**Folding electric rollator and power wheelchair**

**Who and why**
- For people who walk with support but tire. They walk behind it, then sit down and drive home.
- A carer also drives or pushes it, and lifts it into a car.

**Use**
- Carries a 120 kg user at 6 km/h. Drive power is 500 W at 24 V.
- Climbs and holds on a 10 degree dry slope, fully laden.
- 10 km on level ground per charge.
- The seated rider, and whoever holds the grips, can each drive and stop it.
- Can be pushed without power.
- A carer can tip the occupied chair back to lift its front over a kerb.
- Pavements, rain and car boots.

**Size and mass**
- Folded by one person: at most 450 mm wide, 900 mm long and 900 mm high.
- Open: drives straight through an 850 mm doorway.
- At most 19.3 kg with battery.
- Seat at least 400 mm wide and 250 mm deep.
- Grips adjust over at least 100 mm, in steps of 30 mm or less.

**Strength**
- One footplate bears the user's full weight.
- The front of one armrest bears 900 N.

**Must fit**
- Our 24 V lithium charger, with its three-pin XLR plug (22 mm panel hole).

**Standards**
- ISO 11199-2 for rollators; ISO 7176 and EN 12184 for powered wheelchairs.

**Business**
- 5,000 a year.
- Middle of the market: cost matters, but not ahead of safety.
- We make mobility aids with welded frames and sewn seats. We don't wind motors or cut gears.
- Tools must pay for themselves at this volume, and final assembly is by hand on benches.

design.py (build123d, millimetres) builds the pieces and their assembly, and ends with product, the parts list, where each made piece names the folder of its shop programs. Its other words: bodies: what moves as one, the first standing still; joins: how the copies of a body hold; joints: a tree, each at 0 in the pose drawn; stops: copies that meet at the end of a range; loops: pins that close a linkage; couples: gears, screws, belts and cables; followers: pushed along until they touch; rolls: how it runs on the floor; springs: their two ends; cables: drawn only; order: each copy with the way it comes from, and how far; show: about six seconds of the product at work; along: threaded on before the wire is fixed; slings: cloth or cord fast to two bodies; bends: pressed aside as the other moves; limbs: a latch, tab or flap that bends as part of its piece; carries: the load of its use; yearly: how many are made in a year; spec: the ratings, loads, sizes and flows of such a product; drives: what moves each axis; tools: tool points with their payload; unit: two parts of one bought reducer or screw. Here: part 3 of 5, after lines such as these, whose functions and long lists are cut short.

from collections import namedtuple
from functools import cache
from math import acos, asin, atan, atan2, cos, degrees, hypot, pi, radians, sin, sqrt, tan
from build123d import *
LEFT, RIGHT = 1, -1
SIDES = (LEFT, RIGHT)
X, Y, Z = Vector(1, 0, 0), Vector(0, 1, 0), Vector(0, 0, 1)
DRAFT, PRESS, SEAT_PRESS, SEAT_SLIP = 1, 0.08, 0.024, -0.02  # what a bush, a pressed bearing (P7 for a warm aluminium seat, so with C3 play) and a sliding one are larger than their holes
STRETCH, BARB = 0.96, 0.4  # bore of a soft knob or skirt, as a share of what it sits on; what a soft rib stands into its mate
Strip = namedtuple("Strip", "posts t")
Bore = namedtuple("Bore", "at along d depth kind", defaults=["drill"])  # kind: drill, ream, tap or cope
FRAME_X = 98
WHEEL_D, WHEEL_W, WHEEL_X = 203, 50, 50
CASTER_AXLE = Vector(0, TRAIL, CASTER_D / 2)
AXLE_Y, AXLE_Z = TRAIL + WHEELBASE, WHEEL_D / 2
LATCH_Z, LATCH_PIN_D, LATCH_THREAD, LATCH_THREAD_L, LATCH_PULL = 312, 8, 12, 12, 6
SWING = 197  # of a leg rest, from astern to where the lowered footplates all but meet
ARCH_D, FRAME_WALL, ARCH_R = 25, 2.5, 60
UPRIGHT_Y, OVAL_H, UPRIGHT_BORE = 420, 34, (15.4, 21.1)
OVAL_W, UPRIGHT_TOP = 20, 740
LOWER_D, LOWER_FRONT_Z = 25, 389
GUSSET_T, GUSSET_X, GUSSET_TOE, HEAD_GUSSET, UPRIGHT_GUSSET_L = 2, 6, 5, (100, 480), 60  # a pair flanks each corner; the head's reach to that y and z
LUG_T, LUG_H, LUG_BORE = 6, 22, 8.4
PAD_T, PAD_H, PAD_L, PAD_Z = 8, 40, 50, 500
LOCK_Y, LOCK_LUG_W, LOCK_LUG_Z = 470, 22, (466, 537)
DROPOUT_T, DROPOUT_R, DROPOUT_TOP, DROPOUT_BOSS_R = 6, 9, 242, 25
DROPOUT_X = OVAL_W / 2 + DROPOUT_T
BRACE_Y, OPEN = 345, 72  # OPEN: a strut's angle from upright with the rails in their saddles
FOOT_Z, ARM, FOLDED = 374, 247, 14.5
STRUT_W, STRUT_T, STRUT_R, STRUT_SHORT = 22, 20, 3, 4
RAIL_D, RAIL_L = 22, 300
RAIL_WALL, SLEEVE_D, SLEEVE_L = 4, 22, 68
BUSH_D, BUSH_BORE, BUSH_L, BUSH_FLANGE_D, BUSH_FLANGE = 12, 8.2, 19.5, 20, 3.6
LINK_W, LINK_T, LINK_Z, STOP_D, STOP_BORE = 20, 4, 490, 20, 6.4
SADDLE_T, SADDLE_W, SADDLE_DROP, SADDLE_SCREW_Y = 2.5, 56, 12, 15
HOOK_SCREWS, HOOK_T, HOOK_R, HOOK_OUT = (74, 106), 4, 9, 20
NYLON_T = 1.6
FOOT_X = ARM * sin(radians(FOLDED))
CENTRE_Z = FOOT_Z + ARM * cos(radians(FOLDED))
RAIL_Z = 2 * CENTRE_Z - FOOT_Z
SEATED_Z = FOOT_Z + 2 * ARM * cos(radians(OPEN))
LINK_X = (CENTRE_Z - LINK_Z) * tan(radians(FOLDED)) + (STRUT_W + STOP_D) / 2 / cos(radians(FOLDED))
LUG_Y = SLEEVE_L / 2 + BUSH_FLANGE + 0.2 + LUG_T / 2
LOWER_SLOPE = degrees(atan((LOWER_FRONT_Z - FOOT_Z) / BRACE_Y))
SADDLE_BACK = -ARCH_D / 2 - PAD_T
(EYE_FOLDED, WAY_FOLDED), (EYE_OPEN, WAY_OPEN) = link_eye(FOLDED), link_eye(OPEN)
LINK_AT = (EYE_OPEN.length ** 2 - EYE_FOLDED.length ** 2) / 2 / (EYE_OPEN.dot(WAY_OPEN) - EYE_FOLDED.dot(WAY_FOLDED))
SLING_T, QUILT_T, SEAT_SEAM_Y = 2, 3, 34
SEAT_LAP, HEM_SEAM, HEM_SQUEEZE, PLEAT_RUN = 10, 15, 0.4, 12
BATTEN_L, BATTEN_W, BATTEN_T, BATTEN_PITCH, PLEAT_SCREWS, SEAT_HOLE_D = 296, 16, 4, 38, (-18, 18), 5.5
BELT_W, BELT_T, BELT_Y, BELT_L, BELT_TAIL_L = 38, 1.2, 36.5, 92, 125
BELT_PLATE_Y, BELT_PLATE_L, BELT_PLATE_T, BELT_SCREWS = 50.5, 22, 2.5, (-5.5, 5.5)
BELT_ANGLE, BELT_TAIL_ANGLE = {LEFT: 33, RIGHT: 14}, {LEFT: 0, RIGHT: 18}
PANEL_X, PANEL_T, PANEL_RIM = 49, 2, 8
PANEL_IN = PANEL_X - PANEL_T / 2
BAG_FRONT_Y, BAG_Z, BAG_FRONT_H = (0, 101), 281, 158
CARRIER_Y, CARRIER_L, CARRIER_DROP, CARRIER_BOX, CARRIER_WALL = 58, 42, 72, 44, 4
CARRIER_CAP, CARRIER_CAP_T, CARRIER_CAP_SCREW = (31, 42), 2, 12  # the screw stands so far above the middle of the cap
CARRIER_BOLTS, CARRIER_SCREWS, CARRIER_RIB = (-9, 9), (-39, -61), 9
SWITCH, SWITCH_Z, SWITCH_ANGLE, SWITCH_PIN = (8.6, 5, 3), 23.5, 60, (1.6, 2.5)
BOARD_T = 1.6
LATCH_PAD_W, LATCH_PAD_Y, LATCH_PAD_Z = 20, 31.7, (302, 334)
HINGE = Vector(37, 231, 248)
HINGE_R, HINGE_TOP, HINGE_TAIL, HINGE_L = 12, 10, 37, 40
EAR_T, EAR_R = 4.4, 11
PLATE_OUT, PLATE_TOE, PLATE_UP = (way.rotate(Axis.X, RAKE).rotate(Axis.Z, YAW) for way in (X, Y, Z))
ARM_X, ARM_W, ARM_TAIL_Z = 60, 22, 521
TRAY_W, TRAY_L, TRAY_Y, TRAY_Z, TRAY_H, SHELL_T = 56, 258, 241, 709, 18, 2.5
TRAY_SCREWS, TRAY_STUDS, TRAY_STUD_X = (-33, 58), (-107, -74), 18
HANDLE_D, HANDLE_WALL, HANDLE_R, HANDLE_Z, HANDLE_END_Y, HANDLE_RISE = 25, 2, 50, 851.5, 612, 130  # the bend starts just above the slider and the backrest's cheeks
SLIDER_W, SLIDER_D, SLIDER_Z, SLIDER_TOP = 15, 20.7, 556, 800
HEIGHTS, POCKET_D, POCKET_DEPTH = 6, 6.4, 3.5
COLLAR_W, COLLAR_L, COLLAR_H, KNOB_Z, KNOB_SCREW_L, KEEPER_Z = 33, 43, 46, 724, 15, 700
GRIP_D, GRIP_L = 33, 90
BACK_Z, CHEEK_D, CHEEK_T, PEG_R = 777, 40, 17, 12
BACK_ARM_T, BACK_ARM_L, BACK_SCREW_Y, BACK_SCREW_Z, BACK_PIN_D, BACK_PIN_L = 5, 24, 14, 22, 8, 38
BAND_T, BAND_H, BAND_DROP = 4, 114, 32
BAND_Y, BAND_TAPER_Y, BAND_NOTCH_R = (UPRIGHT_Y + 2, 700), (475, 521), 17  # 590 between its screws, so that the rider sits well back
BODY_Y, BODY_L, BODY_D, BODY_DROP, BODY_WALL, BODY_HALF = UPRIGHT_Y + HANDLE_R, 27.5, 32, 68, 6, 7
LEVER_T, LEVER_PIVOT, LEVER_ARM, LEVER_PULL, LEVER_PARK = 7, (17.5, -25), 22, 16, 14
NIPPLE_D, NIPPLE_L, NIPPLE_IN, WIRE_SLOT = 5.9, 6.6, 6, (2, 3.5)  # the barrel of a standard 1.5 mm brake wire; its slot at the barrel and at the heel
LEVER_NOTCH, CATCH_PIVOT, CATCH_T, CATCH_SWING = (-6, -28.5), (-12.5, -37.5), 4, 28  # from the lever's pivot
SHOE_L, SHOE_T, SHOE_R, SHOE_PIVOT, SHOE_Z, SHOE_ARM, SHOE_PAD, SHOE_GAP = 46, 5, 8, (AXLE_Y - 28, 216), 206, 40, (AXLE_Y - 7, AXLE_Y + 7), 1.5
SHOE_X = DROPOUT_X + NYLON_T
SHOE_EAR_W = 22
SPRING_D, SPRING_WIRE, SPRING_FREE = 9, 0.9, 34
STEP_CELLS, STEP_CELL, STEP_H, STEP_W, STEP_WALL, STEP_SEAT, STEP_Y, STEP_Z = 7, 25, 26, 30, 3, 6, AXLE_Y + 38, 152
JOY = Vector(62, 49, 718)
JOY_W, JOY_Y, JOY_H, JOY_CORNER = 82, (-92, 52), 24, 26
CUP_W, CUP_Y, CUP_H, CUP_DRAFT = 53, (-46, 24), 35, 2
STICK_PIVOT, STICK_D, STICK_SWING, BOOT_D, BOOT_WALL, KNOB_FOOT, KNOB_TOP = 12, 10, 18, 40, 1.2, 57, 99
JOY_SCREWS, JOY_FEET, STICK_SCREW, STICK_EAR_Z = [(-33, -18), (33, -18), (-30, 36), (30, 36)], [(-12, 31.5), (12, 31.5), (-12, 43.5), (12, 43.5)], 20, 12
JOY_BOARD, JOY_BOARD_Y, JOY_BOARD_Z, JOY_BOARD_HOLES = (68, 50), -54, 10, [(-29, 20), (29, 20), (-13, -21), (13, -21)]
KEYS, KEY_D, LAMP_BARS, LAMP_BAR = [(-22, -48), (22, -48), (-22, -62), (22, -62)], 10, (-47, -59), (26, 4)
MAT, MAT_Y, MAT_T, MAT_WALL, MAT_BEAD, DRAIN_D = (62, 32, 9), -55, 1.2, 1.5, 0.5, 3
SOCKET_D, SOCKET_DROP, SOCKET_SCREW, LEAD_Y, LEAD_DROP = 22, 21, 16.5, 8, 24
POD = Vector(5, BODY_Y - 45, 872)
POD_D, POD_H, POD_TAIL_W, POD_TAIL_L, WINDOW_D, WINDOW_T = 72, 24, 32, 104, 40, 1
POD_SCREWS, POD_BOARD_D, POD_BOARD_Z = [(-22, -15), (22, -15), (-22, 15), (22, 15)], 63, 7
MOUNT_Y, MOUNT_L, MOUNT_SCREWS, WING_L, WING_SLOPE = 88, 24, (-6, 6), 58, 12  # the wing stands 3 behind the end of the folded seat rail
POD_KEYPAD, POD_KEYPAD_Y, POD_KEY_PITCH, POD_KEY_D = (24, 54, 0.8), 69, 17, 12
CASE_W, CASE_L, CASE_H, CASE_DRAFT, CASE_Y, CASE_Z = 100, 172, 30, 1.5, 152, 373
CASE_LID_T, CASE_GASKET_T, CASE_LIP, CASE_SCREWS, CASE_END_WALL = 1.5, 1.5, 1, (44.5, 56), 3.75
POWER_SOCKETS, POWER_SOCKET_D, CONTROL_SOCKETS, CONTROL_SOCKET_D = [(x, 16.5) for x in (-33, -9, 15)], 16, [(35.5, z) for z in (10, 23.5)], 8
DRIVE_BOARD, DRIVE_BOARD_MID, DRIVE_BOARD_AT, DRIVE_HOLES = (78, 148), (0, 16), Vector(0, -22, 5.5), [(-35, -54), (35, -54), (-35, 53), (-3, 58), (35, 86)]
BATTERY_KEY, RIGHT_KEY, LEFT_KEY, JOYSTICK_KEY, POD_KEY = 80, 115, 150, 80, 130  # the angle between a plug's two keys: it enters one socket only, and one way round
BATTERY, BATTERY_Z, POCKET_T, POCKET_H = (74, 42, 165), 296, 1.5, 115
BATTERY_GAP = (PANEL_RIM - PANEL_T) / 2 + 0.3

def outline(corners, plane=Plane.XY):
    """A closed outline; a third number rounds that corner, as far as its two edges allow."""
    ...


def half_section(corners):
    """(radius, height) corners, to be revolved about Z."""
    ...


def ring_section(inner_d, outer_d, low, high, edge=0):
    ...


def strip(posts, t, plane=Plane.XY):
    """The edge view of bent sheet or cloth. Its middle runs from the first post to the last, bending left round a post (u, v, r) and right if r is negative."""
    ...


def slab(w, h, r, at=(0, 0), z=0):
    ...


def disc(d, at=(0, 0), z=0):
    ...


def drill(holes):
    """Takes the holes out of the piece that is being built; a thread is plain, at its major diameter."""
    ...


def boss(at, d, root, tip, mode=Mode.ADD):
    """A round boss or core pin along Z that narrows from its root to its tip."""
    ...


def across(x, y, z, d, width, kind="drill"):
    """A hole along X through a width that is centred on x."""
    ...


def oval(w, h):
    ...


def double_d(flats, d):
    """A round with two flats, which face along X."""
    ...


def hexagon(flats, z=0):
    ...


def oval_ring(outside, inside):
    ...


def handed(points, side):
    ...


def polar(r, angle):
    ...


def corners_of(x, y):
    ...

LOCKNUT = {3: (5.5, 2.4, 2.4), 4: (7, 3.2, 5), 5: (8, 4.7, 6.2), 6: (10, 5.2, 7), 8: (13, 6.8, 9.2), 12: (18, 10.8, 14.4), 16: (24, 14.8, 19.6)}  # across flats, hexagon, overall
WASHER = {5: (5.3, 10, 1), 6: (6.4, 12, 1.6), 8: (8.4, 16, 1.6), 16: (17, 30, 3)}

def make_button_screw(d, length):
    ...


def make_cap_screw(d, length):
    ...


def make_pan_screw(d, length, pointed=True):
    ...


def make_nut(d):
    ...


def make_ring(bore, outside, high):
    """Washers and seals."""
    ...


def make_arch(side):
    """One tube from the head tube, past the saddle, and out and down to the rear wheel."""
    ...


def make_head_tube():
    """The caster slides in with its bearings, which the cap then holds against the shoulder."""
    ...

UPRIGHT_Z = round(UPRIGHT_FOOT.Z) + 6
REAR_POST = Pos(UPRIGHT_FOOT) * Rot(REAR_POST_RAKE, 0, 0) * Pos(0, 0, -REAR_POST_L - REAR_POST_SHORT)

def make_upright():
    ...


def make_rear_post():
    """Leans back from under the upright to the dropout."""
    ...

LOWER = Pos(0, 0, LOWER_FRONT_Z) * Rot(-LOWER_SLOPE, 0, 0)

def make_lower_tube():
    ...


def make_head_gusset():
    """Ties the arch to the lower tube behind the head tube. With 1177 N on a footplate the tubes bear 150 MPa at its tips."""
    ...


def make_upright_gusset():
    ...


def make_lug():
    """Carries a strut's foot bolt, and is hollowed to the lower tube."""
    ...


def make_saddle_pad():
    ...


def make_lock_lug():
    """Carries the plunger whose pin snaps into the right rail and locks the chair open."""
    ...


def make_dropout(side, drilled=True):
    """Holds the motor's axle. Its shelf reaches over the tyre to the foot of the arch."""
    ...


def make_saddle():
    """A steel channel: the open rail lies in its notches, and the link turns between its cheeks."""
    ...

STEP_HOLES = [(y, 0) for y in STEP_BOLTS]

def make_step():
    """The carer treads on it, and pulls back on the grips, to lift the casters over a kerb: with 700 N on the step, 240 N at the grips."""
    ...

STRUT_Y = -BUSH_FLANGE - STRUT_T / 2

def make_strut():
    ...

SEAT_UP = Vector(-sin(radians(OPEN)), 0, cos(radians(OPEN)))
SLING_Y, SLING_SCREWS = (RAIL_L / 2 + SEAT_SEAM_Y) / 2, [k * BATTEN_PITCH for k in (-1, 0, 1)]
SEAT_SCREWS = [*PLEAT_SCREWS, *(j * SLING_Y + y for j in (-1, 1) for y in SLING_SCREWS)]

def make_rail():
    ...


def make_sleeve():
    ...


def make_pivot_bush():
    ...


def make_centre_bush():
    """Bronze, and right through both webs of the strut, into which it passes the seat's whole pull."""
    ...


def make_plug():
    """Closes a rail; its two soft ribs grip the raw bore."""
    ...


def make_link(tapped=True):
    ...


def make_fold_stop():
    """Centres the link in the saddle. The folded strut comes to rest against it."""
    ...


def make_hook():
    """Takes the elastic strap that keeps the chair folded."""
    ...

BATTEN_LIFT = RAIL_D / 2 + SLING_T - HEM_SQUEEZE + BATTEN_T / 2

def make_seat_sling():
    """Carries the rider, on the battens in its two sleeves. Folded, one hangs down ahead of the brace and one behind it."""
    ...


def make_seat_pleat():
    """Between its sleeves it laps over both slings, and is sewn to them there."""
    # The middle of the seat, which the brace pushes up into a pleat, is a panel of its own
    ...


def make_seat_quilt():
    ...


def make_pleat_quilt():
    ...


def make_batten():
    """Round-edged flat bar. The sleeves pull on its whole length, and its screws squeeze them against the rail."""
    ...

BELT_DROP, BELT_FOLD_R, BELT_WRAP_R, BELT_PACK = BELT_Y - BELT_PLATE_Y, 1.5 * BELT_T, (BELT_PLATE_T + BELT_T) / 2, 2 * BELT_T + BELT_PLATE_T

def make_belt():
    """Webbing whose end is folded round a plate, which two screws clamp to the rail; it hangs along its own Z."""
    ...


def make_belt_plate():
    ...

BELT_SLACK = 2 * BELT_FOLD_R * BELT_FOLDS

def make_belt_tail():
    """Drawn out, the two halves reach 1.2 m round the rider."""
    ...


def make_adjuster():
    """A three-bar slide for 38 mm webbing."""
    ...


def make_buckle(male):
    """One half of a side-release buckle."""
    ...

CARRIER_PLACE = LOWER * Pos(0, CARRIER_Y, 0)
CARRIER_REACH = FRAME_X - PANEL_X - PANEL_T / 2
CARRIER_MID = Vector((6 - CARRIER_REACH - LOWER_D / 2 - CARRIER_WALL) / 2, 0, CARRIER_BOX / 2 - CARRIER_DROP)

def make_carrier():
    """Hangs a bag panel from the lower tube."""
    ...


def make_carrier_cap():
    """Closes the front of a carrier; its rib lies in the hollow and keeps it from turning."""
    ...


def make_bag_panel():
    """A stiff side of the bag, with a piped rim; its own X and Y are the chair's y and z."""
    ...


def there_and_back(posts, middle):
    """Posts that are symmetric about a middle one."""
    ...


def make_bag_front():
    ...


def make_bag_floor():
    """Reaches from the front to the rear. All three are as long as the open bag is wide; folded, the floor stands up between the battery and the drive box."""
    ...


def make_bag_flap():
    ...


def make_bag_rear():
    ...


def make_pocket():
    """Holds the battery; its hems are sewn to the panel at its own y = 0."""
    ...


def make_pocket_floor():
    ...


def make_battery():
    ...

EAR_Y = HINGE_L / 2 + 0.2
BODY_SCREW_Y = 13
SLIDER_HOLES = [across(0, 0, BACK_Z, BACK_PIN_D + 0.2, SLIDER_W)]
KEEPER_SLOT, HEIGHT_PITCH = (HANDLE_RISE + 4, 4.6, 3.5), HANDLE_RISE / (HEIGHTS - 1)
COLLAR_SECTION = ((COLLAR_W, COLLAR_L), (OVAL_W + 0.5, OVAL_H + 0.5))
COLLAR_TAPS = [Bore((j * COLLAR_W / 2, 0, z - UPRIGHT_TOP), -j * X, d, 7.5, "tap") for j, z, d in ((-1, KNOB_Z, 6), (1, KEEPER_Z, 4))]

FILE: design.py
def make_slider():
    """Its round edges fill the handle's bore, in which it is bonded and pinned, and its flats run in the upright.

    The hand screw bottoms in a pocket of one flat, and the keeper screw runs in a slot in the other.
    """
    length, wide, deep = KEEPER_SLOT
    with BuildPart() as slider:
        extrude(Pos(0, 0, SLIDER_Z) * double_d(SLIDER_W, SLIDER_D), SLIDER_TOP - SLIDER_Z)
        drill(SLIDER_HOLES + [Bore((-SLIDER_W / 2, 0, KNOB_Z - k * HEIGHT_PITCH), X, POCKET_D, POCKET_DEPTH) for k in range(HEIGHTS)])
        extrude(Plane.YZ.offset(SLIDER_W / 2) * Pos(0, KEEPER_Z - HANDLE_RISE / 2) * oval(wide, length), -deep, mode=Mode.SUBTRACT)
    return slider.part


def make_collar():
    with BuildPart() as collar:
        extrude(oval_ring(*COLLAR_SECTION), -COLLAR_H)
        drill(COLLAR_TAPS)
    return collar.part


def make_height_knob():
    """A lobed hand screw, M6."""
    with BuildPart() as knob:
        revolve(half_section([(0, -KNOB_SCREW_L), (2.5, -KNOB_SCREW_L), (3, 0.5 - KNOB_SCREW_L), (3, 0), (7, 0), (7, 1), (14, 1), (14, 7, 2), (0, 7)]), Axis.Z)
        drill([Bore((*polar(16, 60 * k), 0), Z, 8, 10) for k in range(6)])
    return knob.part


def make_grip():
    """Bonded to the handle, for the 750 N pull of ISO 7176-8."""
    r, bore = GRIP_D / 2, HANDLE_D / 2 + 0.05
    with BuildPart() as grip:
        revolve(half_section([(bore, 0), (r + 1, 0), (r + 0.9, 4), (r - 1, 7, 4), (r, GRIP_L / 2, 200), (r - 1, GRIP_L, 5), (0, GRIP_L), (0, GRIP_L - 4), (bore, GRIP_L - 4)]), Axis.Z)
    return grip.part


def make_cheek():
    """Two of these clasp the handle. The backrest's peg runs in the half-round groove."""
    floor = HANDLE_D / 2
    with BuildPart() as cheek:
        boss((0, 0), CHEEK_D, CHEEK_T, 1)
        boss((0, 0), CHEEK_D - 6.5, 1, floor, Mode.SUBTRACT)
        drill([across(0, 0, 0, HANDLE_D + 0.2, 2 * CHEEK_D)])
        extrude(slab(CHEEK_D - 9, 10, 1, z=floor), 1)
        boss((0, 0), BACK_PIN_D + 0.3, floor, CHEEK_T, Mode.SUBTRACT)
        with BuildSketch(Plane.XY.offset(CHEEK_T)):
            SlotArc(Edge.make_circle(PEG_R, start_angle=-89.3, end_angle=89.3), 4.4)
        extrude(amount=-3.4, mode=Mode.SUBTRACT)
    return cheek.part


def make_back_pin():
    """A binding post with a flat head, tapped M6."""
    with BuildPart() as post:
        revolve(half_section([(0, 2), (7, 2, 1.5), (7, 0), (BACK_PIN_D / 2, 0), (BACK_PIN_D / 2, -BACK_PIN_L), (3, -BACK_PIN_L), (3, 16 - BACK_PIN_L), (0, 16 - BACK_PIN_L)]), Axis.Z)
        with BuildSketch(Plane.XY.offset(2)):
            RegularPolygon(2, 6, major_radius=False)
        extrude(amount=-4, mode=Mode.SUBTRACT)
    return post.part


BACK_TAPS = [Bore((PEG_R, 0, 0), Z, 4, BACK_ARM_T, "tap"), *(Bore((BACK_SCREW_Y, j * BACK_SCREW_Z, 0), Z, 5, BACK_ARM_T, "tap") for j in (-1, 1))]


def make_back_arm(tapped=True):
    neck, wide = CHEEK_D / 2 - 2, BAND_DROP - 2
    half = [(-neck, neck - 4, 12), (3, wide + 1, 8), (BACK_ARM_L, wide + 1, 8)]
    with BuildPart() as arm:
        extrude(outline(half + [(x, -y, r) for x, y, r in half[::-1]]), BACK_ARM_T)
        drill([Bore((0, 0, 0), Z, BACK_PIN_D + 0.2, BACK_ARM_T), *(BACK_TAPS if tapped else [])])
    return arm.part


BAND_X = FRAME_X - CHEEK_T - BACK_ARM_T - BAND_T / 2
BAND = Strip(there_and_back([(BAND_X, BAND_Y[0], 0), (BAND_X - 100, BAND_TAPER_Y[1] + 2, 100)], (0, BAND_Y[1] - 56, 54)), BAND_T)


def make_backrest():
    """Its ends are cut down to pass under the folded seat rails, and notched round the pivots."""
    (start, end), top = BAND_TAPER_Y, BAND_H - BAND_DROP
    with BuildPart() as band:
        extrude(strip(*BAND, Plane.XY.offset(-BAND_DROP)), BAND_H, dir=Z)
        extrude(outline([(UPRIGHT_Y, BAND_DROP), (start, BAND_DROP, 30), (end, top), (UPRIGHT_Y, top)], Plane.YZ), FRAME_X, both=True, mode=Mode.SUBTRACT)
        drill([across(0, UPRIGHT_Y, 0, 2 * BAND_NOTCH_R, 2 * FRAME_X), *(across(0, UPRIGHT_Y + BACK_SCREW_Y, j * BACK_SCREW_Z, 5.5, 2 * FRAME_X) for j in (-1, 1))])
    return band.part


# Hand brakes

CABLE_DROP = LEVER_PIVOT[1] - LEVER_ARM
BODY_HOLES = [Bore((-BODY_HALF, LEVER_PIVOT[1] + y, LEVER_PIVOT[0] + x), X, 4.1, 2 * BODY_HALF) for x, y in ((0, 0), CATCH_PIVOT)]
BODY_HOLES += [across(0, 0, BODY_SCREW_Y, 4.3, BODY_D + 2), Bore((0, CABLE_DROP, 0), Z, 6, BODY_WALL + 1, "tap")]
CATCH_R, CATCH_TAIL = LEVER_NOTCH[1] - Vector(CATCH_PIVOT).rotate(Axis.Z, -LEVER_PARK).Y - 0.4, 5.5
CATCH_L, CATCH_DROP = LEVER_NOTCH[0] - Vector(CATCH_PIVOT).rotate(Axis.Z, -LEVER_PARK).X, CATCH_SWING - LEVER_PARK
WALL_FOOT = LEVER_PIVOT[1] + CATCH_PIVOT[1] + Vector(-CATCH_TAIL, CATCH_R).rotate(Axis.Z, -CATCH_DROP).Y


def make_lever_body(drilled=True):
    """Its own Z runs back along the handle, and Y points up. The dropped catch's tail rests under the front wall."""
    gap = LEVER_T + 0.4
    with BuildPart() as body:
        boss((0, 0), BODY_D + 0.8, 0, BODY_L)
        extrude(slab(2 * BODY_HALF, BODY_DROP, 1, (0, -BODY_DROP / 2)), BODY_L, taper=0.5)
        extrude(slab(gap + 0.1, BODY_DROP, 1, (0, -BODY_DROP / 2 - BODY_D / 2 - 0.8), BODY_WALL), BODY_L, taper=-0.5, mode=Mode.SUBTRACT)
        extrude(slab(gap, BODY_DROP, 0.2, (0, WALL_FOOT - BODY_DROP / 2)), BODY_WALL, taper=-0.5, mode=Mode.SUBTRACT)
        revolve(half_section([(0, 0), (HANDLE_D / 2 + 0.15, 0), (HANDLE_D / 2 + 0.4, BODY_L), (0, BODY_L)]), Axis.Z, mode=Mode.SUBTRACT)
        if drilled:
            drill(BODY_HOLES)
    return body.part


LEVER_HEEL = BODY_WALL - LEVER_PIVOT[0]
LEVER_HOLES = [Bore((0, 0, -LEVER_T / 2), Z, 4.2, LEVER_T), Bore((LEVER_HEEL + NIPPLE_IN, -LEVER_ARM, -LEVER_T / 2), Z, NIPPLE_D + 0.1, LEVER_T)]


def wire_slot():
    """Open to one face of the lever, so that the wire and its barrel go in from the side; the body's cheek then shuts them in."""
    (narrow, wide), inner, outer = WIRE_SLOT, LEVER_HEEL + NIPPLE_IN - 1, LEVER_HEEL - 0.5
    with BuildPart() as slot:
        plan = outline([(outer, -LEVER_ARM - wide / 2), (inner, -LEVER_ARM - narrow / 2), (inner, narrow / 2 - LEVER_ARM), (outer, wide / 2 - LEVER_ARM)], Plane.XY.offset(-narrow / 2))
        extrude(plan, LEVER_T, taper=-2)
    return slot.part


def make_lever(drilled=True):
    """X points back from the pivot and Y up. At rest its heel lies against the body's front wall; the notch under the heel takes the parking catch."""
    x, y = LEVER_NOTCH
    corners = [(-8, 6.5, 6), (LEVER_HEEL, -LEVER_ARM + 5, 8), (LEVER_HEEL, y, 2), (x, y), (x, y - 4, 0.5), (1, y - 4, 4), (5, -12, 7), (42, -15, 50), (72, -27, 60), (93, -44, 10), (101, -52, 5), (110, -43, 5),
               (101, -37, 10), (77, -19, 60), (44, -5, 50), (18, -1, 10), (6, 6.5, 6)]
    with BuildPart() as lever:
        extrude(outline(corners), LEVER_T / 2, both=True, taper=2)
        add(wire_slot(), mode=Mode.SUBTRACT)
        if drilled:
            drill(LEVER_HOLES)
    return lever.part

def make_park_catch():
    """A finger lifts it into the notch of the squeezed lever, whose pull then keeps it there. A harder squeeze lets it drop."""
    r = CATCH_R
    corners = [(-CATCH_TAIL, r), (-CATCH_TAIL, -r, 3), (7, -r, 8), (22, -13, 2), (24, -9, 2), (CATCH_L, -2, 2), (CATCH_L, r)]
    with BuildPart() as catch:
        extrude(outline(corners), CATCH_T / 2, both=True, taper=DRAFT)
        for j in (-1, 1):
            boss((0, 0), 2 * r - 0.4, 0, j * LEVER_T / 2)
        drill([Bore((0, 0, -LEVER_T / 2), Z, 4.3, LEVER_T)])
    return catch.part


def make_barrel(threaded):
    """A Bowden adjuster, M6. The short one is screwed home; the long one sets the shoe's gap, and its tip centres the return spring."""
    with BuildPart() as barrel:
        revolve(half_section([(1, -threaded), (3, -threaded), (3, 0), (5, 0), (5, 3), (4, 3), (4, 11), (2.55, 11), (2.55, 3), (1, 3)]), Axis.Z)
    return barrel.part


def make_nipple():
    """The solderless nipple on the inner wire; its spigot centres the return spring."""
    with BuildPart() as nipple:
        revolve(half_section([(0.8, -5), (4.5, -5), (4.5, 0), (3, 0), (3, SHOE_T + 4), (0.8, SHOE_T + 4)]), Axis.Z)
    return nipple.part


SHELF_UNDER, SHOE_EAR_X = DROPOUT_TOP - DROPOUT_T, SHOE_X + SHOE_L + NYLON_T + 0.4
SPRING_L, LOCK_NUT_H, SHOE_THREAD = SHELF_UNDER - SHOE_Z - SHOE_T, 3, 14
SHOE_RATIO = LEVER_ARM / SHOE_ARM
SHOE_HOLES = [Bore((SHOE_L / 2, -SHOE_ARM, SHOE_Z - SHOE_PIVOT[1]), Z, 6.2, SHOE_T), Bore((0, 0, 0), X, 6.2, SHOE_L)]


def shoe_section():
    """About its pivot, in the chair's y and z."""
    y, z = SHOE_PIVOT
    nose, low, pad, (heel, tail), r = -SHOE_ARM - 8, SHOE_Z - z, WHEEL_D + SHOE_GAP - z, (p - y for p in SHOE_PAD), SHOE_R
    return outline([(nose, low, 1), (-14, low, 10), (0, -r, 10), (heel - 3, -r + 1, 3), (heel, pad, 1), (tail, pad, 1), (tail, pad + 5, 2), (heel - 4, -1, 20), (4, r, 6), (-5, r, 6),
                    (-16, low + SHOE_T, 10), (nose, low + SHOE_T, 1)])


def make_shoe():
    """The cable lifts its nose, and its tail comes down on the tyre."""
    with BuildPart() as shoe:
        extrude(Plane.YZ * shoe_section(), SHOE_L, dir=X)
        drill(SHOE_HOLES)
    return shoe.part


def make_shoe_ear():
    """Hangs from the dropout's shelf, and carries the outer end of the shoe's bolt."""
    half, top = SHOE_EAR_W / 2, SHELF_UNDER - SHOE_PIVOT[1]
    with BuildPart() as ear:
        extrude(outline([(-half, top), (-half, -half, half - 1), (half, -half, half - 1), (half, top)]), DROPOUT_T)
        drill([Bore((0, 0, 0), Z, 6.2, DROPOUT_T)])
    return ear.part


def make_lock_nut():
    with BuildPart() as nut:
        with BuildSketch():
            RegularPolygon(LOCKNUT[6][0] / 2, 6, major_radius=False)
            Circle(3, mode=Mode.SUBTRACT)
        extrude(amount=LOCK_NUT_H)
    return nut.part


def make_spring():
    with BuildPart() as spring:
        revolve(ring_section(SPRING_D - 2 * SPRING_WIRE, SPRING_D, 0, SPRING_L), Axis.Z)
    return spring.part


# Joystick

JOY_L, JOY_MID = JOY_Y[1] - JOY_Y[0], (0, sum(JOY_Y) / 2)
JOY_ROOF = JOY_H - SHELL_T
JOY_BOARD_SCREWS = [(x, JOY_BOARD_Y + y) for x, y in JOY_BOARD_HOLES]
CUP_LEAN = tan(radians(CUP_DRAFT))
SOCKET_PLACE = Plane((0, CUP_Y[0] + SOCKET_DROP * CUP_LEAN, -SOCKET_DROP), x_dir=X, z_dir=(0, -1, -CUP_LEAN))
LEAD_PLACE = Plane((CUP_W / 2 - LEAD_DROP * CUP_LEAN, LEAD_Y, -LEAD_DROP), x_dir=Y, z_dir=(1, 0, -CUP_LEAN))
CUP_HOLES = [Bore(SOCKET_PLACE.origin + X * x, -SOCKET_PLACE.z_dir, d, 5) for x, d in ((0, SOCKET_D), (-SOCKET_SCREW, 3.2), (SOCKET_SCREW, 3.2))]
CUP_HOLES += [Bore(LEAD_PLACE.origin, -LEAD_PLACE.z_dir, 9, 5)]
JOY_FOOT_H, DRAINS = JOY.Z - TRAY_Z, [(0, CUP_Y[0] + 12), (0, CUP_Y[1] - 12)]


def screw_boss(at, roof, foot):
    """Hangs from a roof, cored for a 2.9 mm tapping screw."""
    boss(at, 6.6, roof, foot)
    boss(at, 2.4, foot, roof, Mode.SUBTRACT)


def make_joy_top():
    with BuildPart() as top:
        extrude(slab(JOY_W, JOY_L, JOY_CORNER, JOY_MID), JOY_H, taper=DRAFT)
        fillet(top.edges().group_by(Axis.Z)[-1], 3.5)
        extrude(slab(JOY_W - 2 * SHELL_T, JOY_L - 2 * SHELL_T, JOY_CORNER - SHELL_T, JOY_MID), JOY_ROOF, taper=DRAFT, mode=Mode.SUBTRACT)
        boss((0, 0), BOOT_D + 7, JOY_H, JOY_H + 3)
        boss((0, 0), BOOT_D + 0.6, JOY_H + 3, JOY_ROOF, Mode.SUBTRACT)
        drill([Bore((*at, JOY_ROOF), Z, KEY_D + 0.5, SHELL_T) for at in KEYS])
        for y in LAMP_BARS:
            extrude(slab(LAMP_BAR[0] + 0.4, LAMP_BAR[1] + 0.4, 2, (0, y), JOY_ROOF), SHELL_T, mode=Mode.SUBTRACT)
        for places, foot in ((JOY_SCREWS, SHELL_T), (corners_of(STICK_SCREW, STICK_SCREW), STICK_EAR_Z), (JOY_BOARD_SCREWS, JOY_BOARD_Z + BOARD_T)):
            for at in places:
                screw_boss(at, JOY_ROOF, foot)
    return top.part


def make_joy_base(drilled=True):
    """A floor inside the upper shell's rim, with a drained cup for the gimbal and the charging socket."""
    inset, middle, length = 2 * SHELL_T + 0.5, (0, sum(CUP_Y) / 2), CUP_Y[1] - CUP_Y[0]
    with BuildPart() as base:
        extrude(slab(CUP_W, length, 6, middle), -CUP_H, taper=CUP_DRAFT)
        fillet(base.edges().group_by(Axis.Z)[0], 3)
        extrude(slab(JOY_W - inset, JOY_L - inset, JOY_CORNER - inset / 2, JOY_MID), SHELL_T)
        extrude(slab(CUP_W - 2 * SHELL_T, length - 2 * SHELL_T, 4, middle, SHELL_T), -CUP_H, taper=CUP_DRAFT, mode=Mode.SUBTRACT)
        drill([Bore((*at, 0), Z, 3.2, SHELL_T) for at in JOY_SCREWS] + [Bore((*at, -CUP_H), Z, DRAIN_D, SHELL_T) for at in DRAINS])
        for at in JOY_FEET:
            boss(at, 9.5, 0, -JOY_FOOT_H)
            boss(at, 8, SHELL_T, 5)
        for x, y in JOY_FEET[2:]:
            extrude(slab(2.4, y - CUP_Y[1] + 2, 1, (x, (y + CUP_Y[1]) / 2 - 1)), -JOY_FOOT_H, taper=DRAFT)
        for at in JOY_FEET:
            boss(at, 3.5, -JOY_FOOT_H, 3, Mode.SUBTRACT)
        if drilled:
            drill(CUP_HOLES)
    return base.part


JOY_PLATE_T = 5


def make_joy_plate():
    """Joins the joystick to the two studs under either armrest."""
    studs = [(JOY.X - ARM_X + TRAY_STUD_X, TRAY_Y + y - JOY.Y) for y in TRAY_STUDS]
    x, y = studs[1]
    with BuildPart() as plate:
        extrude(outline([(-21, CUP_Y[1] + 0.5, 4), (x + 10, CUP_Y[1] + 0.5, 4), (x + 10, y + 11, 6), (x - 14, y + 11, 6), (-21, 62, 10)]), JOY_PLATE_T)
        drill([Bore((*at, 0), Z, 4.5, JOY_PLATE_T) for at in JOY_FEET] + [Bore((*at, 0), Z, 6.5, JOY_PLATE_T) for at in studs])
    return plate.part


BOOT_FLANGE_Z, BOOT_RIM_D, BOOT_SKIRT, YOKE_R, BALL_R = JOY_ROOF - 1.5, 44, 2.5, 10.4, 7


def make_gimbal():
    """A two-axis Hall joystick with its centring spring: the fixed part."""
    with BuildPart() as gimbal:
        extrude(slab(32, 32, 3, z=-10), BOOT_FLANGE_Z + 10)
        extrude(slab(2 * STICK_SCREW + 8, 2 * STICK_SCREW + 8, 4, z=STICK_EAR_Z), -2)
        extrude(disc(BOOT_RIM_D, z=BOOT_FLANGE_Z), -BOOT_SKIRT)
        drill([Bore((*at, 0), Z, 3.2, STICK_EAR_Z) for at in corners_of(STICK_SCREW, STICK_SCREW)])
        with Locations((0, 0, STICK_PIVOT)):
            Sphere(YOKE_R + 0.1, mode=Mode.SUBTRACT)
        drill([across(0, 0, STICK_PIVOT, 4.1, 28.2)])
        throat = Plane.XY.offset(STICK_PIVOT) * slab(STICK_D / cos(radians(STICK_SWING)), STICK_D / cos(radians(STICK_SWING)), STICK_D / 2)
        extrude(throat, 10, taper=-STICK_SWING, mode=Mode.SUBTRACT)
    return gimbal.part


def make_yoke():
    with BuildPart() as yoke:
        Sphere(YOKE_R)
        Box(30, 30, 6, mode=Mode.INTERSECT)
        Cylinder(2, 28, rotation=(0, 90, 0))
        Sphere(BALL_R + 0.1, mode=Mode.SUBTRACT)
        drill([Bore((0, -15, 0), Y, 3.1, 30)])
    return yoke.part


def make_stick():
    with BuildPart() as stick:
        with Locations((0, 0, STICK_PIVOT)):
            Sphere(BALL_R)
            Cylinder(1.5, 20, rotation=(90, 0, 0))
        extrude(disc(STICK_D, z=STICK_PIVOT), KNOB_TOP - 7 - STICK_PIVOT)
    return stick.part


def make_stick_knob():
    bore = STRETCH * STICK_D / 2
    with BuildPart() as knob:
        revolve(half_section([(bore, KNOB_FOOT), (11.5, KNOB_FOOT), (8.4, KNOB_FOOT + 22, 60), (11.8, KNOB_TOP - 4, 6), (6, KNOB_TOP, 6), (0, KNOB_TOP), (0, KNOB_TOP - 7), (bore, KNOB_TOP - 7)]), Axis.Z)
    return knob.part


BOOT_TOP, BOOT_SQUEEZE = KNOB_FOOT - 0.2, 0.3  # the gimbal's screws squeeze its flange against the roof
BOOT_LOBES = [(BOOT_D / 2 - inset, *more) for inset, *more in ((0, 34, 3), (4.5, 36), (2, 38, 2), (2, 42, 2), (7, 44), (5.5, 46, 2), (8.5, BOOT_TOP, 1))]
BOOT_INSIDE = [(BOOT_D / 2 - inset, *more) for inset, *more in ((BOOT_WALL, BOOT_FLANGE_Z), (BOOT_WALL, 32.5, 2), (6, 35.5), (4, 39.5, 2), (8.5, 43.5), (7, 46.5, 2), (9.5, BOOT_TOP - BOOT_WALL))]


def make_boot():
    """Its skirt is stretched over the gimbal's rim, and its neck over the stick."""
    r, skirt, neck, hem, top = BOOT_D / 2, STRETCH * BOOT_RIM_D / 2, STICK_D / 2 - 0.3, BOOT_FLANGE_Z - BOOT_SKIRT, JOY_ROOF + BOOT_SQUEEZE
    with BuildPart() as boot:
        revolve(half_section([(skirt, BOOT_FLANGE_Z), (skirt, hem), (r + 4, hem), (r + 4, top), (r, top), *BOOT_LOBES, (neck, BOOT_TOP), (neck, BOOT_TOP - BOOT_WALL), *BOOT_INSIDE[::-1]]), Axis.Z)
    return boot.part


SWITCH_H = 5


def make_keypad():
    """Translucent silicone: four keys over their switches, and two bars that carry the lamps' light.

    Its wall stands on the board all round them, and the board's screws squeeze the bead above that wall against the roof.
    """
    mat, board, (w, h, r) = JOY_ROOF - MAT_T, JOY_BOARD_Z + BOARD_T, MAT
    plan = lambda inset, z: slab(w - 2 * inset, h - 2 * inset, r - inset, (0, MAT_Y), z)
    with BuildPart() as keypad:
        extrude(plan(0, JOY_ROOF), board - JOY_ROOF, taper=0.6)
        extrude(plan(MAT_WALL, mat), board - mat, taper=-0.6, mode=Mode.SUBTRACT)
        extrude(plan(0.2, JOY_ROOF) - plan(MAT_WALL, JOY_ROOF), MAT_BEAD, dir=Z)
        for at in KEYS:
            boss(at, KEY_D, JOY_ROOF, JOY_H + 1.5)
            boss(at, 5, mat, board + SWITCH_H + 0.2)
        for y in LAMP_BARS:
            extrude(slab(*LAMP_BAR, 1.8, (0, y), JOY_ROOF), SHELL_T)
    return keypad.part


def make_plain_board(size, holes, middle=(0, 0)):
    with BuildPart() as board:
        extrude(slab(*size, 3, middle) if isinstance(size, tuple) else disc(size), BOARD_T)
        drill([Bore((*at, 0), Z, 3.2, BOARD_T) for at in holes])
    return board.part


def make_joy_board():
    return make_plain_board(JOY_BOARD, JOY_BOARD_HOLES)


def make_charge_socket():
    """A three-pin XLR panel socket for a 22 mm hole."""
    with BuildPart() as socket:
        extrude(slab(2 * SOCKET_SCREW + 7, 26, 12.9), 1.5)
        extrude(disc(SOCKET_D - 0.2), -17)
        revolve(ring_section(15.8, 19.4, -9, 1.5), Axis.Z, mode=Mode.SUBTRACT)
        drill([Bore((*polar(4, a), 1.5), -Z, 2.5, 11) for a in (0, 180, 270)] + [Bore((j * SOCKET_SCREW, 0, 0), Z, 3.2, 1.5) for j in (-1, 1)])
    return socket.part


def make_lead_bush():
    with BuildPart() as bush:
        revolve(half_section([(2.6, -5), (4.2, -5), (5.1, -2.7), (4.5, -2.7), (4.5, 0), (5, 0), (5, 3), (7, 5), (7, 12), (4, 17), (2.6, 17)]), Axis.Z)
    return bush.part


# Handle pod

POD_ROOF = POD_H - SHELL_T
POD_LEAD, POD_LEAD_HOLE, THUMB_LEAD, THUMB_PLUG = (-25, -2), 6, (8, MOUNT_Y), (4, 18)
POD_TAIL_H, KEYPAD_LEAD, KEYPAD_PLUG = POD_H - 6, (-6, POD_KEYPAD_Y - 20), (-8, 18)
MOUNT_TOP = POD.Z - HANDLE_Z
WING = Plane((0, MOUNT_TOP - 3.5, 0), x_dir=(cos(radians(WING_SLOPE)), -sin(radians(WING_SLOPE)), 0), z_dir=Z)


def pod_plan(inset):
    """The round head and its tail."""
    return [disc(POD_D - 2 * inset), slab(POD_TAIL_W - 2 * inset, POD_TAIL_L - 2 * inset, 8 - inset, (0, POD_TAIL_L / 2))]


def make_pod_top():
    with BuildPart() as top:
        revolve(half_section([(0, 0), (POD_D / 2, 0), (POD_D / 2 - 0.4, POD_H, 1.5), (0, POD_H)]), Axis.Z)
        extrude(pod_plan(0)[1], POD_TAIL_H, taper=DRAFT)
        for face, high in zip(pod_plan(SHELL_T), (POD_ROOF, POD_TAIL_H - SHELL_T)):
            extrude(face, high, taper=DRAFT, mode=Mode.SUBTRACT)
        drill([Bore((0, 0, POD_H), -Z, WINDOW_D + 0.2, WINDOW_T), Bore((0, 0, POD_H), -Z, WINDOW_D - 5, SHELL_T), Bore((*KEYPAD_LEAD, POD_TAIL_H), -Z, 7, SHELL_T)])
        for at in POD_SCREWS:
            screw_boss(at, POD_ROOF, POD_BOARD_Z + BOARD_T)
    return top.part


def make_pod_window():
    with BuildPart() as window:
        extrude(disc(WINDOW_D), WINDOW_T)
    return window.part


def make_pod_keypad():
    """Three sealed dome keys: the stop nearest the hand, and the assist level up and down."""
    w, length, t = POD_KEYPAD
    with BuildPart() as keypad:
        extrude(slab(w, length, 4), t)
        for k in (-1, 0, 1):
            extrude(disc(POD_KEY_D, (0, k * POD_KEY_PITCH), t), 0.6, taper=45)
    return keypad.part


def make_pod_base():
    with BuildPart() as base:
        for face in pod_plan(SHELL_T + 0.25):
            extrude(face, SHELL_T)
        for at in POD_SCREWS:
            boss(at, 7, SHELL_T, POD_BOARD_Z)
            boss(at, 3.4, POD_BOARD_Z, 0, Mode.SUBTRACT)
        drill([Bore((-POD.X, MOUNT_Y + y, 0), Z, 4.4, SHELL_T) for y in MOUNT_SCREWS] + [Bore((*POD_LEAD, 0), Z, POD_LEAD_HOLE, SHELL_T), Bore((*THUMB_LEAD, 0), Z, 4, SHELL_T)])
    return base.part


def make_pod_board():
    return make_plain_board(POD_BOARD_D, POD_SCREWS)


MOUNT_HOLES = [Bore((0, MOUNT_TOP, MOUNT_L / 2 + y), -Y, 4.3, 11) for y in MOUNT_SCREWS]


def make_pod_mount(drilled=True):
    """A ring on the handle, a flat for the pod, and a wing for the thumb pad; its own Z runs along the handle and Y points up."""
    with BuildPart() as mount:
        boss((0, 0), BODY_D, 0, MOUNT_L)
        extrude(outline([(-10, 10), (10, 10), (10, MOUNT_TOP, 1.5), (-10, MOUNT_TOP, 1.5)]), MOUNT_L, taper=0.6)
        extrude(WING * slab(WING_L - 6, 4.4, 2, (WING_L / 2 + 3, 0)), MOUNT_L, taper=0.6)
        revolve(half_section([(0, 0), (HANDLE_D / 2 + 0.05, 0), (HANDLE_D / 2 + 0.3, MOUNT_L), (0, MOUNT_L)]), Axis.Z, mode=Mode.SUBTRACT)
        extrude(slab(13, 1.8, 0.8, (0, MOUNT_TOP - 3.6), 3), MOUNT_L, taper=-0.6, mode=Mode.SUBTRACT)
        if drilled:
            drill(MOUNT_HOLES)
    return mount.part


def make_thumb_pad():
    with BuildPart() as pad:
        revolve(half_section([(0, 0), (9, 0), (9, 3, 1.5), (0, 3)]), Axis.Z)
    return pad.part


# Drive box; its own Z runs from the floor of the case to the lid, and Y points up

CASE_LEAN = tan(radians(CASE_DRAFT))
POWER_PORTS, CONTROL_PORTS = ([Plane((x, CASE_L / 2 - (CASE_H - z) * CASE_LEAN, z), x_dir=X, z_dir=(0, 1, -CASE_LEAN)) for x, z in places] for places in (POWER_SOCKETS, CONTROL_SOCKETS))
BOARD_POSTS = [(x, y + DRIVE_BOARD_AT.Y) for x, y in DRIVE_HOLES]
CASE_BLIND = [Bore((*at, CASE_H), -Z, 4, 11, "tap") for at in corners_of(*CASE_SCREWS)] + [Bore((*at, DRIVE_BOARD_AT.Z), -Z, 3, 7, "tap") for at in BOARD_POSTS]
CASE_HOLES = CASE_BLIND + [Bore(port.origin, -port.z_dir, d + 0.2, CASE_END_WALL + 0.2) for ports, d in ((POWER_PORTS, POWER_SOCKET_D), (CONTROL_PORTS, CONTROL_SOCKET_D)) for port in ports]
CASE_TOP, CASE_FOOT, GASKET_INSET, PORT_WALL = CASE_H + CASE_LIP, 3, 2.8, CASE_END_WALL * cos(radians(CASE_DRAFT))
HEAT_PAD, HEAT_PAD_Y, HEAT_PAD_T = (66, 40), DRIVE_BOARD_AT.Y - 24, 3.5
PANEL_NUT, SOCKET_NOSE, PLUG_L = {POWER_SOCKET_D: (19, 3), CONTROL_SOCKET_D: (10, 2.5)}, 7, 20  # a nut is across flats and high
BATTERY_LEAD, MOTOR_LEAD, JOYSTICK_LEAD, POD_LEAD_D = 10, 7.5, 5, 3.5
SLIM_PLUG_D = 12  # passes the dropout's keyed hole, the washer and the axle nut


def make_case(tapped=True):
    """The lid seats on a lip round the rim, which leaves the foam gasket a third squeezed. Feet outside the floor keep the board's holes blind."""
    grow = 2 * CASE_LIP * CASE_LEAN
    with BuildPart() as case:
        extrude(slab(CASE_W + grow, CASE_L + grow, 6, z=CASE_TOP), -CASE_TOP, taper=CASE_DRAFT)
        extrude(slab(CASE_W - GASKET_INSET, CASE_L - GASKET_INSET, 4.6, z=CASE_H), CASE_LIP, taper=-CASE_DRAFT, mode=Mode.SUBTRACT)
        extrude(slab(CASE_W - 2 * CASE_END_WALL, CASE_L - 2 * CASE_END_WALL, 3, z=CASE_H), SHELL_T - CASE_H, taper=CASE_DRAFT, mode=Mode.SUBTRACT)
        for x, y in corners_of(*CASE_SCREWS):
            extrude(slab(7.8, 8, 3, (x, y), CASE_H), SHELL_T - CASE_H, taper=-0.6)
        for at in BOARD_POSTS:
            extrude(disc(7.5, at, SHELL_T), DRIVE_BOARD_AT.Z - SHELL_T)
            boss(at, 7, 0, -CASE_FOOT)
        if tapped:
            drill(CASE_HOLES)
    return case.part


def keyed_nose(d, key, z=0):
    with BuildSketch(Plane.XY.offset(z)) as nose:
        Circle(d * 0.3)
        with PolarLocations(d * 0.3, 2, angular_range=key, endpoint=True):
            Rectangle(d * 0.15, d * 0.12)
    return nose.sketch


def make_panel_socket(d, key):
    """A sealed round socket that goes through the wall from inside, with the leads to the board already on it."""
    with BuildPart() as socket:
        extrude(disc(d, z=-PORT_WALL), PORT_WALL + SOCKET_NOSE)
        extrude(disc(d + 3.5, z=-PORT_WALL), -2)
        extrude(disc(d - 2, z=-PORT_WALL), -6)
        extrude(keyed_nose(d, key, SOCKET_NOSE), -8, mode=Mode.SUBTRACT)
    return socket.part


@cache
def make_panel_nut(d):
    flats, high = PANEL_NUT[d]
    with BuildPart() as nut:
        extrude(hexagon(flats), high)
        drill([Bore((0, 0, 0), Z, d, high)])
    return nut.part


def make_round_plug(d, key, across, lead):
    """Moulded on its lead; two keys on its nose code it, and a ring inside latches it."""
    with BuildPart() as plug:
        revolve(half_section([(0, 0), (across / 2, 0), (across / 2, PLUG_L - 8), (lead / 2 + 0.8, PLUG_L), (lead / 2, PLUG_L), (lead / 2, PLUG_L - 6), (0, PLUG_L - 6)]), Axis.Z)
        extrude(keyed_nose(d, key), -7.5)
    return plug.part


def make_case_lid():
    with BuildPart() as lid:
        extrude(slab(CASE_W, CASE_L, 6), CASE_LID_T)
        drill([Bore((*at, 0), Z, 4.5, CASE_LID_T) for at in corners_of(*CASE_SCREWS)])
    return lid.part


def make_case_gasket():
    with BuildPart() as gasket:
        extrude(slab(CASE_W - GASKET_INSET - 0.6, CASE_L - GASKET_INSET - 0.6, 4.5), CASE_GASKET_T)
        extrude(slab(CASE_W - 22, CASE_L - 12, 4), CASE_GASKET_T, mode=Mode.SUBTRACT)
        drill([Bore((*at, 0), Z, 4.2, CASE_GASKET_T) for at in corners_of(*CASE_SCREWS)])
    return gasket.part


def make_heat_pad():
    with BuildPart() as pad:
        extrude(slab(*HEAT_PAD, 2), HEAT_PAD_T)
    return pad.part


def make_drive_board():
    return make_plain_board(DRIVE_BOARD, DRIVE_HOLES, DRIVE_BOARD_MID)


# Places. Of the copies that both sides have, the odd ones are on the left and the even ones on the right.


def put(at, axis=Z, x_dir=None):
    axis = Vector(axis)
    return Plane(at, x_dir=x_dir or (Y if abs(axis.X) > 0.01 else X), z_dir=axis).location


def frame(side):
    return Pos(side * FRAME_X, 0, 0)


def mirrored(at, axis=Z, x_dir=None):
    """A place on each side, for a piece that is symmetric about its own XZ plane."""
    x_dir = x_dir or (Y if abs(Vector(axis).X) > 0.01 else X)
    return [frame(s) * put(*handed([at, axis, x_dir], s)) for s in SIDES]


def alike(at, axis=Z, x_dir=None):
    """A place on each side, both the same way round."""
    return [frame(s) * put(*handed([at], s), axis, x_dir) for s in SIDES]


def within(parents, *places):
    return [parent * place for place in places for parent in parents]


def copies(part, places):
    return [place * part for place in places]


def up(z):
    return Pos(0, 0, z)


def down(z, at=(0, 0)):
    return put((*at, z), -Z)


SWIVELS = mirrored((0, 0, 0))
GUSSETS = [frame(s) * put((x, 0, 0), X) for x in (-GUSSET_X - GUSSET_T, GUSSET_X) for s in SIDES]
CASTERS = mirrored(CASTER_AXLE, X)
MOTORS = mirrored((DROPOUT_X, AXLE_Y, AXLE_Z), X, Z)
SWITCHES = within(MOTORS, Rot(0, 0, SWITCH_ANGLE))
UPRIGHTS = mirrored((0, UPRIGHT_Y, 0))
SADDLES = mirrored((0, BRACE_Y, 0))
CARRIERS = [frame(s) * CARRIER_PLACE * Rot(0, 0, 90 - 90 * s) for s in SIDES]
CARRIER_FRONTS = [frame(s) * CARRIER_PLACE * put((s * CARRIER_MID.X, -CARRIER_L / 2, CARRIER_MID.Z), -Y) for s in SIDES]
STRUTS = [Pos(0, BRACE_Y, CENTRE_Z) * Rot(0, 0, 90 - 90 * s) * Rot(0, FOLDED, 0) for s in SIDES]  # each is named for the rail that it carries
LINK_TOP, LINK_FOOT = Vector(0, BRACE_Y, CENTRE_Z) + WAY_FOLDED * LINK_AT, Vector(LINK_X, BRACE_Y, LINK_Z)
LINKS = [put(*handed([LINK_TOP, -Y, LINK_FOOT - LINK_TOP], s)) for s in SIDES]
BELT_DOWN = {s: Vector(s * sin(radians(BELT_ANGLE[s])), 0, -cos(radians(BELT_ANGLE[s]))) for s in SIDES}
BELTS = {s: put(Vector(s * FOOT_X, BRACE_Y + BELT_PLATE_Y, RAIL_Z) + BELT_DOWN[s] * RAIL_D / 2, BELT_DOWN[s], Y.cross(BELT_DOWN[s])) for s in SIDES}
TAILS = {s: Pos((BELTS[s] * Pos(0, BELT_DROP + BELT_T, BELT_L - 14)).position) * Rot(0, 180 - s * BELT_TAIL_ANGLE[s], 0) for s in SIDES}
BATTENS = within(STRUTS, put(SEAT_UP * BATTEN_LIFT + Z * ARM, SEAT_UP, Y.cross(SEAT_UP)))
SEAT_FIXINGS = within(BATTENS, *(Pos(0, y, BATTEN_T / 2 + SLING_T + QUILT_T - HEM_SQUEEZE) for y in SEAT_SCREWS))
BUCKLES = {s: TAILS[s] * Pos(0, BELT_SLACK - BELT_T / 2, BELT_TAIL_L) for s in SIDES}
BELT_FIXINGS = within(BELTS.values(), *(Pos(0, y, BELT_PACK) for y in BELT_SCREWS))
SEAT_HALVES = [Pos(0, BRACE_Y + j * SLING_Y, 0) for j in (-1, 1)]
LOCK = frame(RIGHT) * Pos(-RIGHT * ARCH_D / 2, LOCK_Y, 0) * Rot(0, 0, 180)
PLUNGERS = alike((0, LATCH_PAD_Y, LATCH_Z), Y) + [LOCK * put((0, 0, SEATED_Z), X)]
TRAYS = alike((ARM_X, TRAY_Y, TRAY_Z))
PLATES = mirrored(HINGE + PLATE_OUT * HINGE_R, -PLATE_OUT, PLATE_UP)
BODIES = alike((0, BODY_Y, HANDLE_Z), Y, -X)
LEVER_AT = Vector(0, BODY_Y + LEVER_PIVOT[0], HANDLE_Z + LEVER_PIVOT[1])
LEVERS, CATCH_AT = alike(LEVER_AT, X, Y), LEVER_AT + Vector(0, *CATCH_PIVOT)
BACK_ARMS = mirrored((-CHEEK_T, UPRIGHT_Y, BACK_Z), -X, Y)
STEPS = mirrored((OVAL_W / 2, STEP_Y, STEP_Z), -X, Y)
JOYSTICK = frame(RIGHT) * Pos(*handed([JOY], RIGHT))
SOCKET_HOLES = [JOYSTICK * SOCKET_PLACE.location * Pos(j * SOCKET_SCREW, 0, 0) for j in (-1, 1)]
POD_PLACE = frame(RIGHT) * Pos(POD)
MOUNT = frame(RIGHT) * put((0, POD.Y + MOUNT_Y + MOUNT_L / 2, HANDLE_Z), -Y, X)
CASE = put((CASE_TOP + CASE_LID_T - PANEL_IN, CASE_Y, CASE_Z), -X, -Y)
POWER_PLACES, CONTROL_PLACES = ([CASE * port.location for port in ports] for ports in (POWER_PORTS, CONTROL_PORTS))
POCKET = put((PANEL_IN, CASE_Y, BATTERY_Z), Z, Y)
PACK = BUSH_FLANGE + STRUT_T
LUG_FACE = LUG_Y + LUG_T / 2
FOOT = Vector(FOOT_X - FRAME_X, BRACE_Y, FOOT_Z)
EAR_FACE = EAR_Y + EAR_T - 0.1

if __name__ == "__main__":
    nylon_6 = make_ring(*WASHER[6])
    assembly = Compound(children=[
        # Side frames
        *copies(make_head_tube(), mirrored((0, 0, 0), Z, X.rotate(Axis.Z, 90 - SWING / 2))),  # Head tube
        frame(LEFT) * make_arch(LEFT),  # Left arch-1
        frame(RIGHT) * make_arch(RIGHT),  # Right arch-1
        *copies(make_lower_tube(), [frame(s) * LOWER for s in SIDES]),  # Lower tube
        *copies(make_upright(), alike((0, UPRIGHT_Y, UPRIGHT_Z))),  # Upright
        *copies(make_rear_post(), [frame(s) * REAR_POST for s in SIDES]),  # Rear post
        *copies(make_head_gusset(), GUSSETS),  # Head gusset
        *copies(make_upright_gusset(), GUSSETS),  # Upright gusset
        frame(LEFT) * make_dropout(LEFT),  # Left dropout-1
        frame(RIGHT) * make_dropout(RIGHT),  # Right dropout-1
        *copies(make_shoe_ear(), [frame(s) * put((s * SHOE_EAR_X, *SHOE_PIVOT), s * X, s * Y) for s in SIDES]),  # Shoe ear
        *copies(make_lug(), [p for j in (-1, 1) for p in mirrored(FOOT + Y * j * LUG_Y, Y, (-FOOT.X, 0, -j * LUG_Y * tan(radians(LOWER_SLOPE))))]),  # Lug
        *copies(make_saddle_pad(), within(SADDLES, Pos(-ARCH_D / 2, 0, PAD_Z))),  # Saddle pad
        LOCK * make_lock_lug(),  # Lock lug-1
        *copies(make_saddle(), SADDLES),  # Saddle
        *copies(make_button_screw(6, 10), within(SADDLES, *(put((SADDLE_BACK - SADDLE_T, j * SADDLE_SCREW_Y, PAD_Z), -X) for j in (-1, 1)))),  # Saddle screw
        *copies(make_step(), STEPS),  # Tipping step
        *copies(make_button_screw(5, 20), within(STEPS, *(down(-DROPOUT_T, at) for at in STEP_HOLES))),  # Step bolt
        *copies(make_nut(5), within(STEPS, *(Pos(*at, STEP_SEAT) for at in STEP_HOLES))),  # Step nut
        # Cross brace
        *copies(make_strut(), within(STRUTS, Pos(0, STRUT_Y, 0))),  # Strut
        *copies(make_rail(), within(STRUTS, up(ARM))),  # Seat rail
        *copies(make_sleeve(), within(STRUTS, up(-ARM))),  # Foot sleeve
        *copies(make_pivot_bush(), within(STRUTS, *(put((0, j * SLEEVE_L / 2, -ARM), Y * j) for j in (-1, 1)))),  # Pivot bush
        *copies(make_centre_bush(), within(STRUTS, put((0, -BUSH_FLANGE, 0), Y))),  # Centre bush
        *copies(make_plug(), within(STRUTS, *(put((0, j * RAIL_L / 2, ARM), Y * j) for j in (-1, 1)))),  # Tube plug
        STRUTS[0] * put((0, -PACK, 0), -Y) * make_button_screw(8, 60),  # Centre bolt-1

        STRUTS[0] * put((0, PACK, 0), Y) * make_ring(*WASHER[8]),  # Centre washer-1
        STRUTS[0] * put((0, PACK + NYLON_T, 0), Y) * make_nut(8),  # Centre nut-1
        *copies(make_cap_screw(8, 100), mirrored(FOOT - Y * LUG_FACE, -Y)),  # Foot bolt
        *copies(make_nut(8), mirrored(FOOT + Y * LUG_FACE, Y)),  # Foot nut
        *copies(make_link(), LINKS),  # Link
        *copies(nylon_6, within(STRUTS, *(put((0, j * LINK_T / 2, LINK_AT), Y * j) for j in (-1, 1)))),  # Link washer
        *copies(make_button_screw(6, 35), within(STRUTS, put((0, BUSH_FLANGE, LINK_AT), Y))),  # Link bolt
        *copies(make_nut(6), within(STRUTS, put((0, -PACK, LINK_AT), -Y))),  # Link nut
        *copies(make_fold_stop(), within(SADDLES, *(put((LINK_X - FRAME_X, j * (LINK_T / 2 + 0.2), LINK_Z), Y * j) for j in (-1, 1)))),  # Fold stop
        *copies(make_button_screw(6, 70), mirrored((LINK_X - FRAME_X, BRACE_Y + SADDLE_W / 2, LINK_Z), Y)),  # Saddle bolt
        *copies(make_nut(6), mirrored((LINK_X - FRAME_X, BRACE_Y - SADDLE_W / 2, LINK_Z), -Y)),  # Saddle nut
        LINKS[0] * up(-(LINK_T + HOOK_T) / 2) * make_hook(),  # Fold hook-1
        *copies(make_button_screw(4, 8), [LINKS[0] * down(-LINK_T / 2 - HOOK_T, (x, 0)) for x in HOOK_SCREWS]),  # Hook screw
        # Seat and belt
        *copies(make_seat_sling(), SEAT_HALVES),  # Seat sling
        *copies(make_seat_quilt(), SEAT_HALVES),  # Seat quilt
        Pos(0, BRACE_Y, 0) * make_seat_pleat(),  # Seat pleat-1
        Pos(0, BRACE_Y, 0) * make_pleat_quilt(),  # Pleat quilt-1
        *copies(make_batten(), BATTENS),  # Batten
        *copies(make_ring(*WASHER[5]), SEAT_FIXINGS),  # Seat washer
        *copies(make_button_screw(5, 16), within(SEAT_FIXINGS, up(WASHER[5][2]))),  # Seat screw
        *copies(make_belt(), BELTS.values()),  # Belt
        *copies(make_belt_plate(), within(BELTS.values(), up(BELT_T))),  # Belt plate
        *copies(make_ring(*WASHER[5]), BELT_FIXINGS),  # Cloth washer
        *copies(make_pan_screw(4.2, 16), within(BELT_FIXINGS, up(WASHER[5][2]))),  # Cloth screw
        *copies(make_belt_tail(), TAILS.values()),  # Belt tail
        TAILS[LEFT] * Pos(-6, -1.5 * BELT_T, 4) * Rot(0, -10, 0) * make_adjuster(),  # Belt adjuster-1
        BUCKLES[LEFT] * make_buckle(True),  # Buckle tongue-1
        BUCKLES[RIGHT] * make_buckle(False),  # Buckle socket-1
        # Bag, battery and drive box
        *copies(make_carrier(), CARRIERS),  # Bag carrier
        *copies(make_button_screw(5, 40), within(CARRIERS, *(put((-LOWER_D / 2 - CARRIER_WALL, y, 0), -X) for y in CARRIER_BOLTS))),  # Carrier bolt
        *copies(make_nut(5), within(CARRIERS, *(put((LOWER_D / 2, y, 0), X) for y in CARRIER_BOLTS))),  # Carrier nut
        *copies(make_carrier_cap(), CARRIER_FRONTS),  # Carrier cap
        *copies(make_pan_screw(4.2, 13), within(CARRIER_FRONTS, Pos(0, CARRIER_CAP_SCREW, CARRIER_CAP_T))),  # Carrier screw
        *copies(make_bag_panel(), [put((s * PANEL_X, 0, 0), X) for s in SIDES]),  # Bag panel
        *copies(make_button_screw(5, 8), within(CARRIERS, *(put((-CARRIER_REACH - PANEL_T, 0, z), -X) for z in CARRIER_SCREWS))),  # Panel screw
        up(BAG_Z) * make_bag_front(),  # Bag front-1
        Pos(0, 0, 0) * make_bag_floor(),  # Bag floor-1
        Pos(0, 0, 0) * make_bag_flap(),  # Bag flap-1
        up(BAG_Z) * make_bag_rear(),  # Bag rear-1
        POCKET * make_pocket(),  # Battery pocket-1
        POCKET * make_pocket_floor(),  # Pocket floor-1
        POCKET * Pos(0, BATTERY_GAP + BATTERY[1] / 2, 0) * make_battery(),  # Battery-1
        CASE * make_case(),  # Drive case-1
        CASE * Pos(0, HEAT_PAD_Y, SHELL_T) * make_heat_pad(),  # Heat pad-1
        CASE * Pos(DRIVE_BOARD_AT) * make_drive_board(),  # Drive board-1
        *copies(make_pan_screw(3, 6, False), [CASE * Pos(*at, DRIVE_BOARD_AT.Z + BOARD_T) for at in BOARD_POSTS]),  # Drive board screw
        POWER_PLACES[0] * make_panel_socket(POWER_SOCKET_D, BATTERY_KEY),  # Battery socket-1
        POWER_PLACES[1] * make_panel_socket(POWER_SOCKET_D, RIGHT_KEY),  # Right motor socket-1
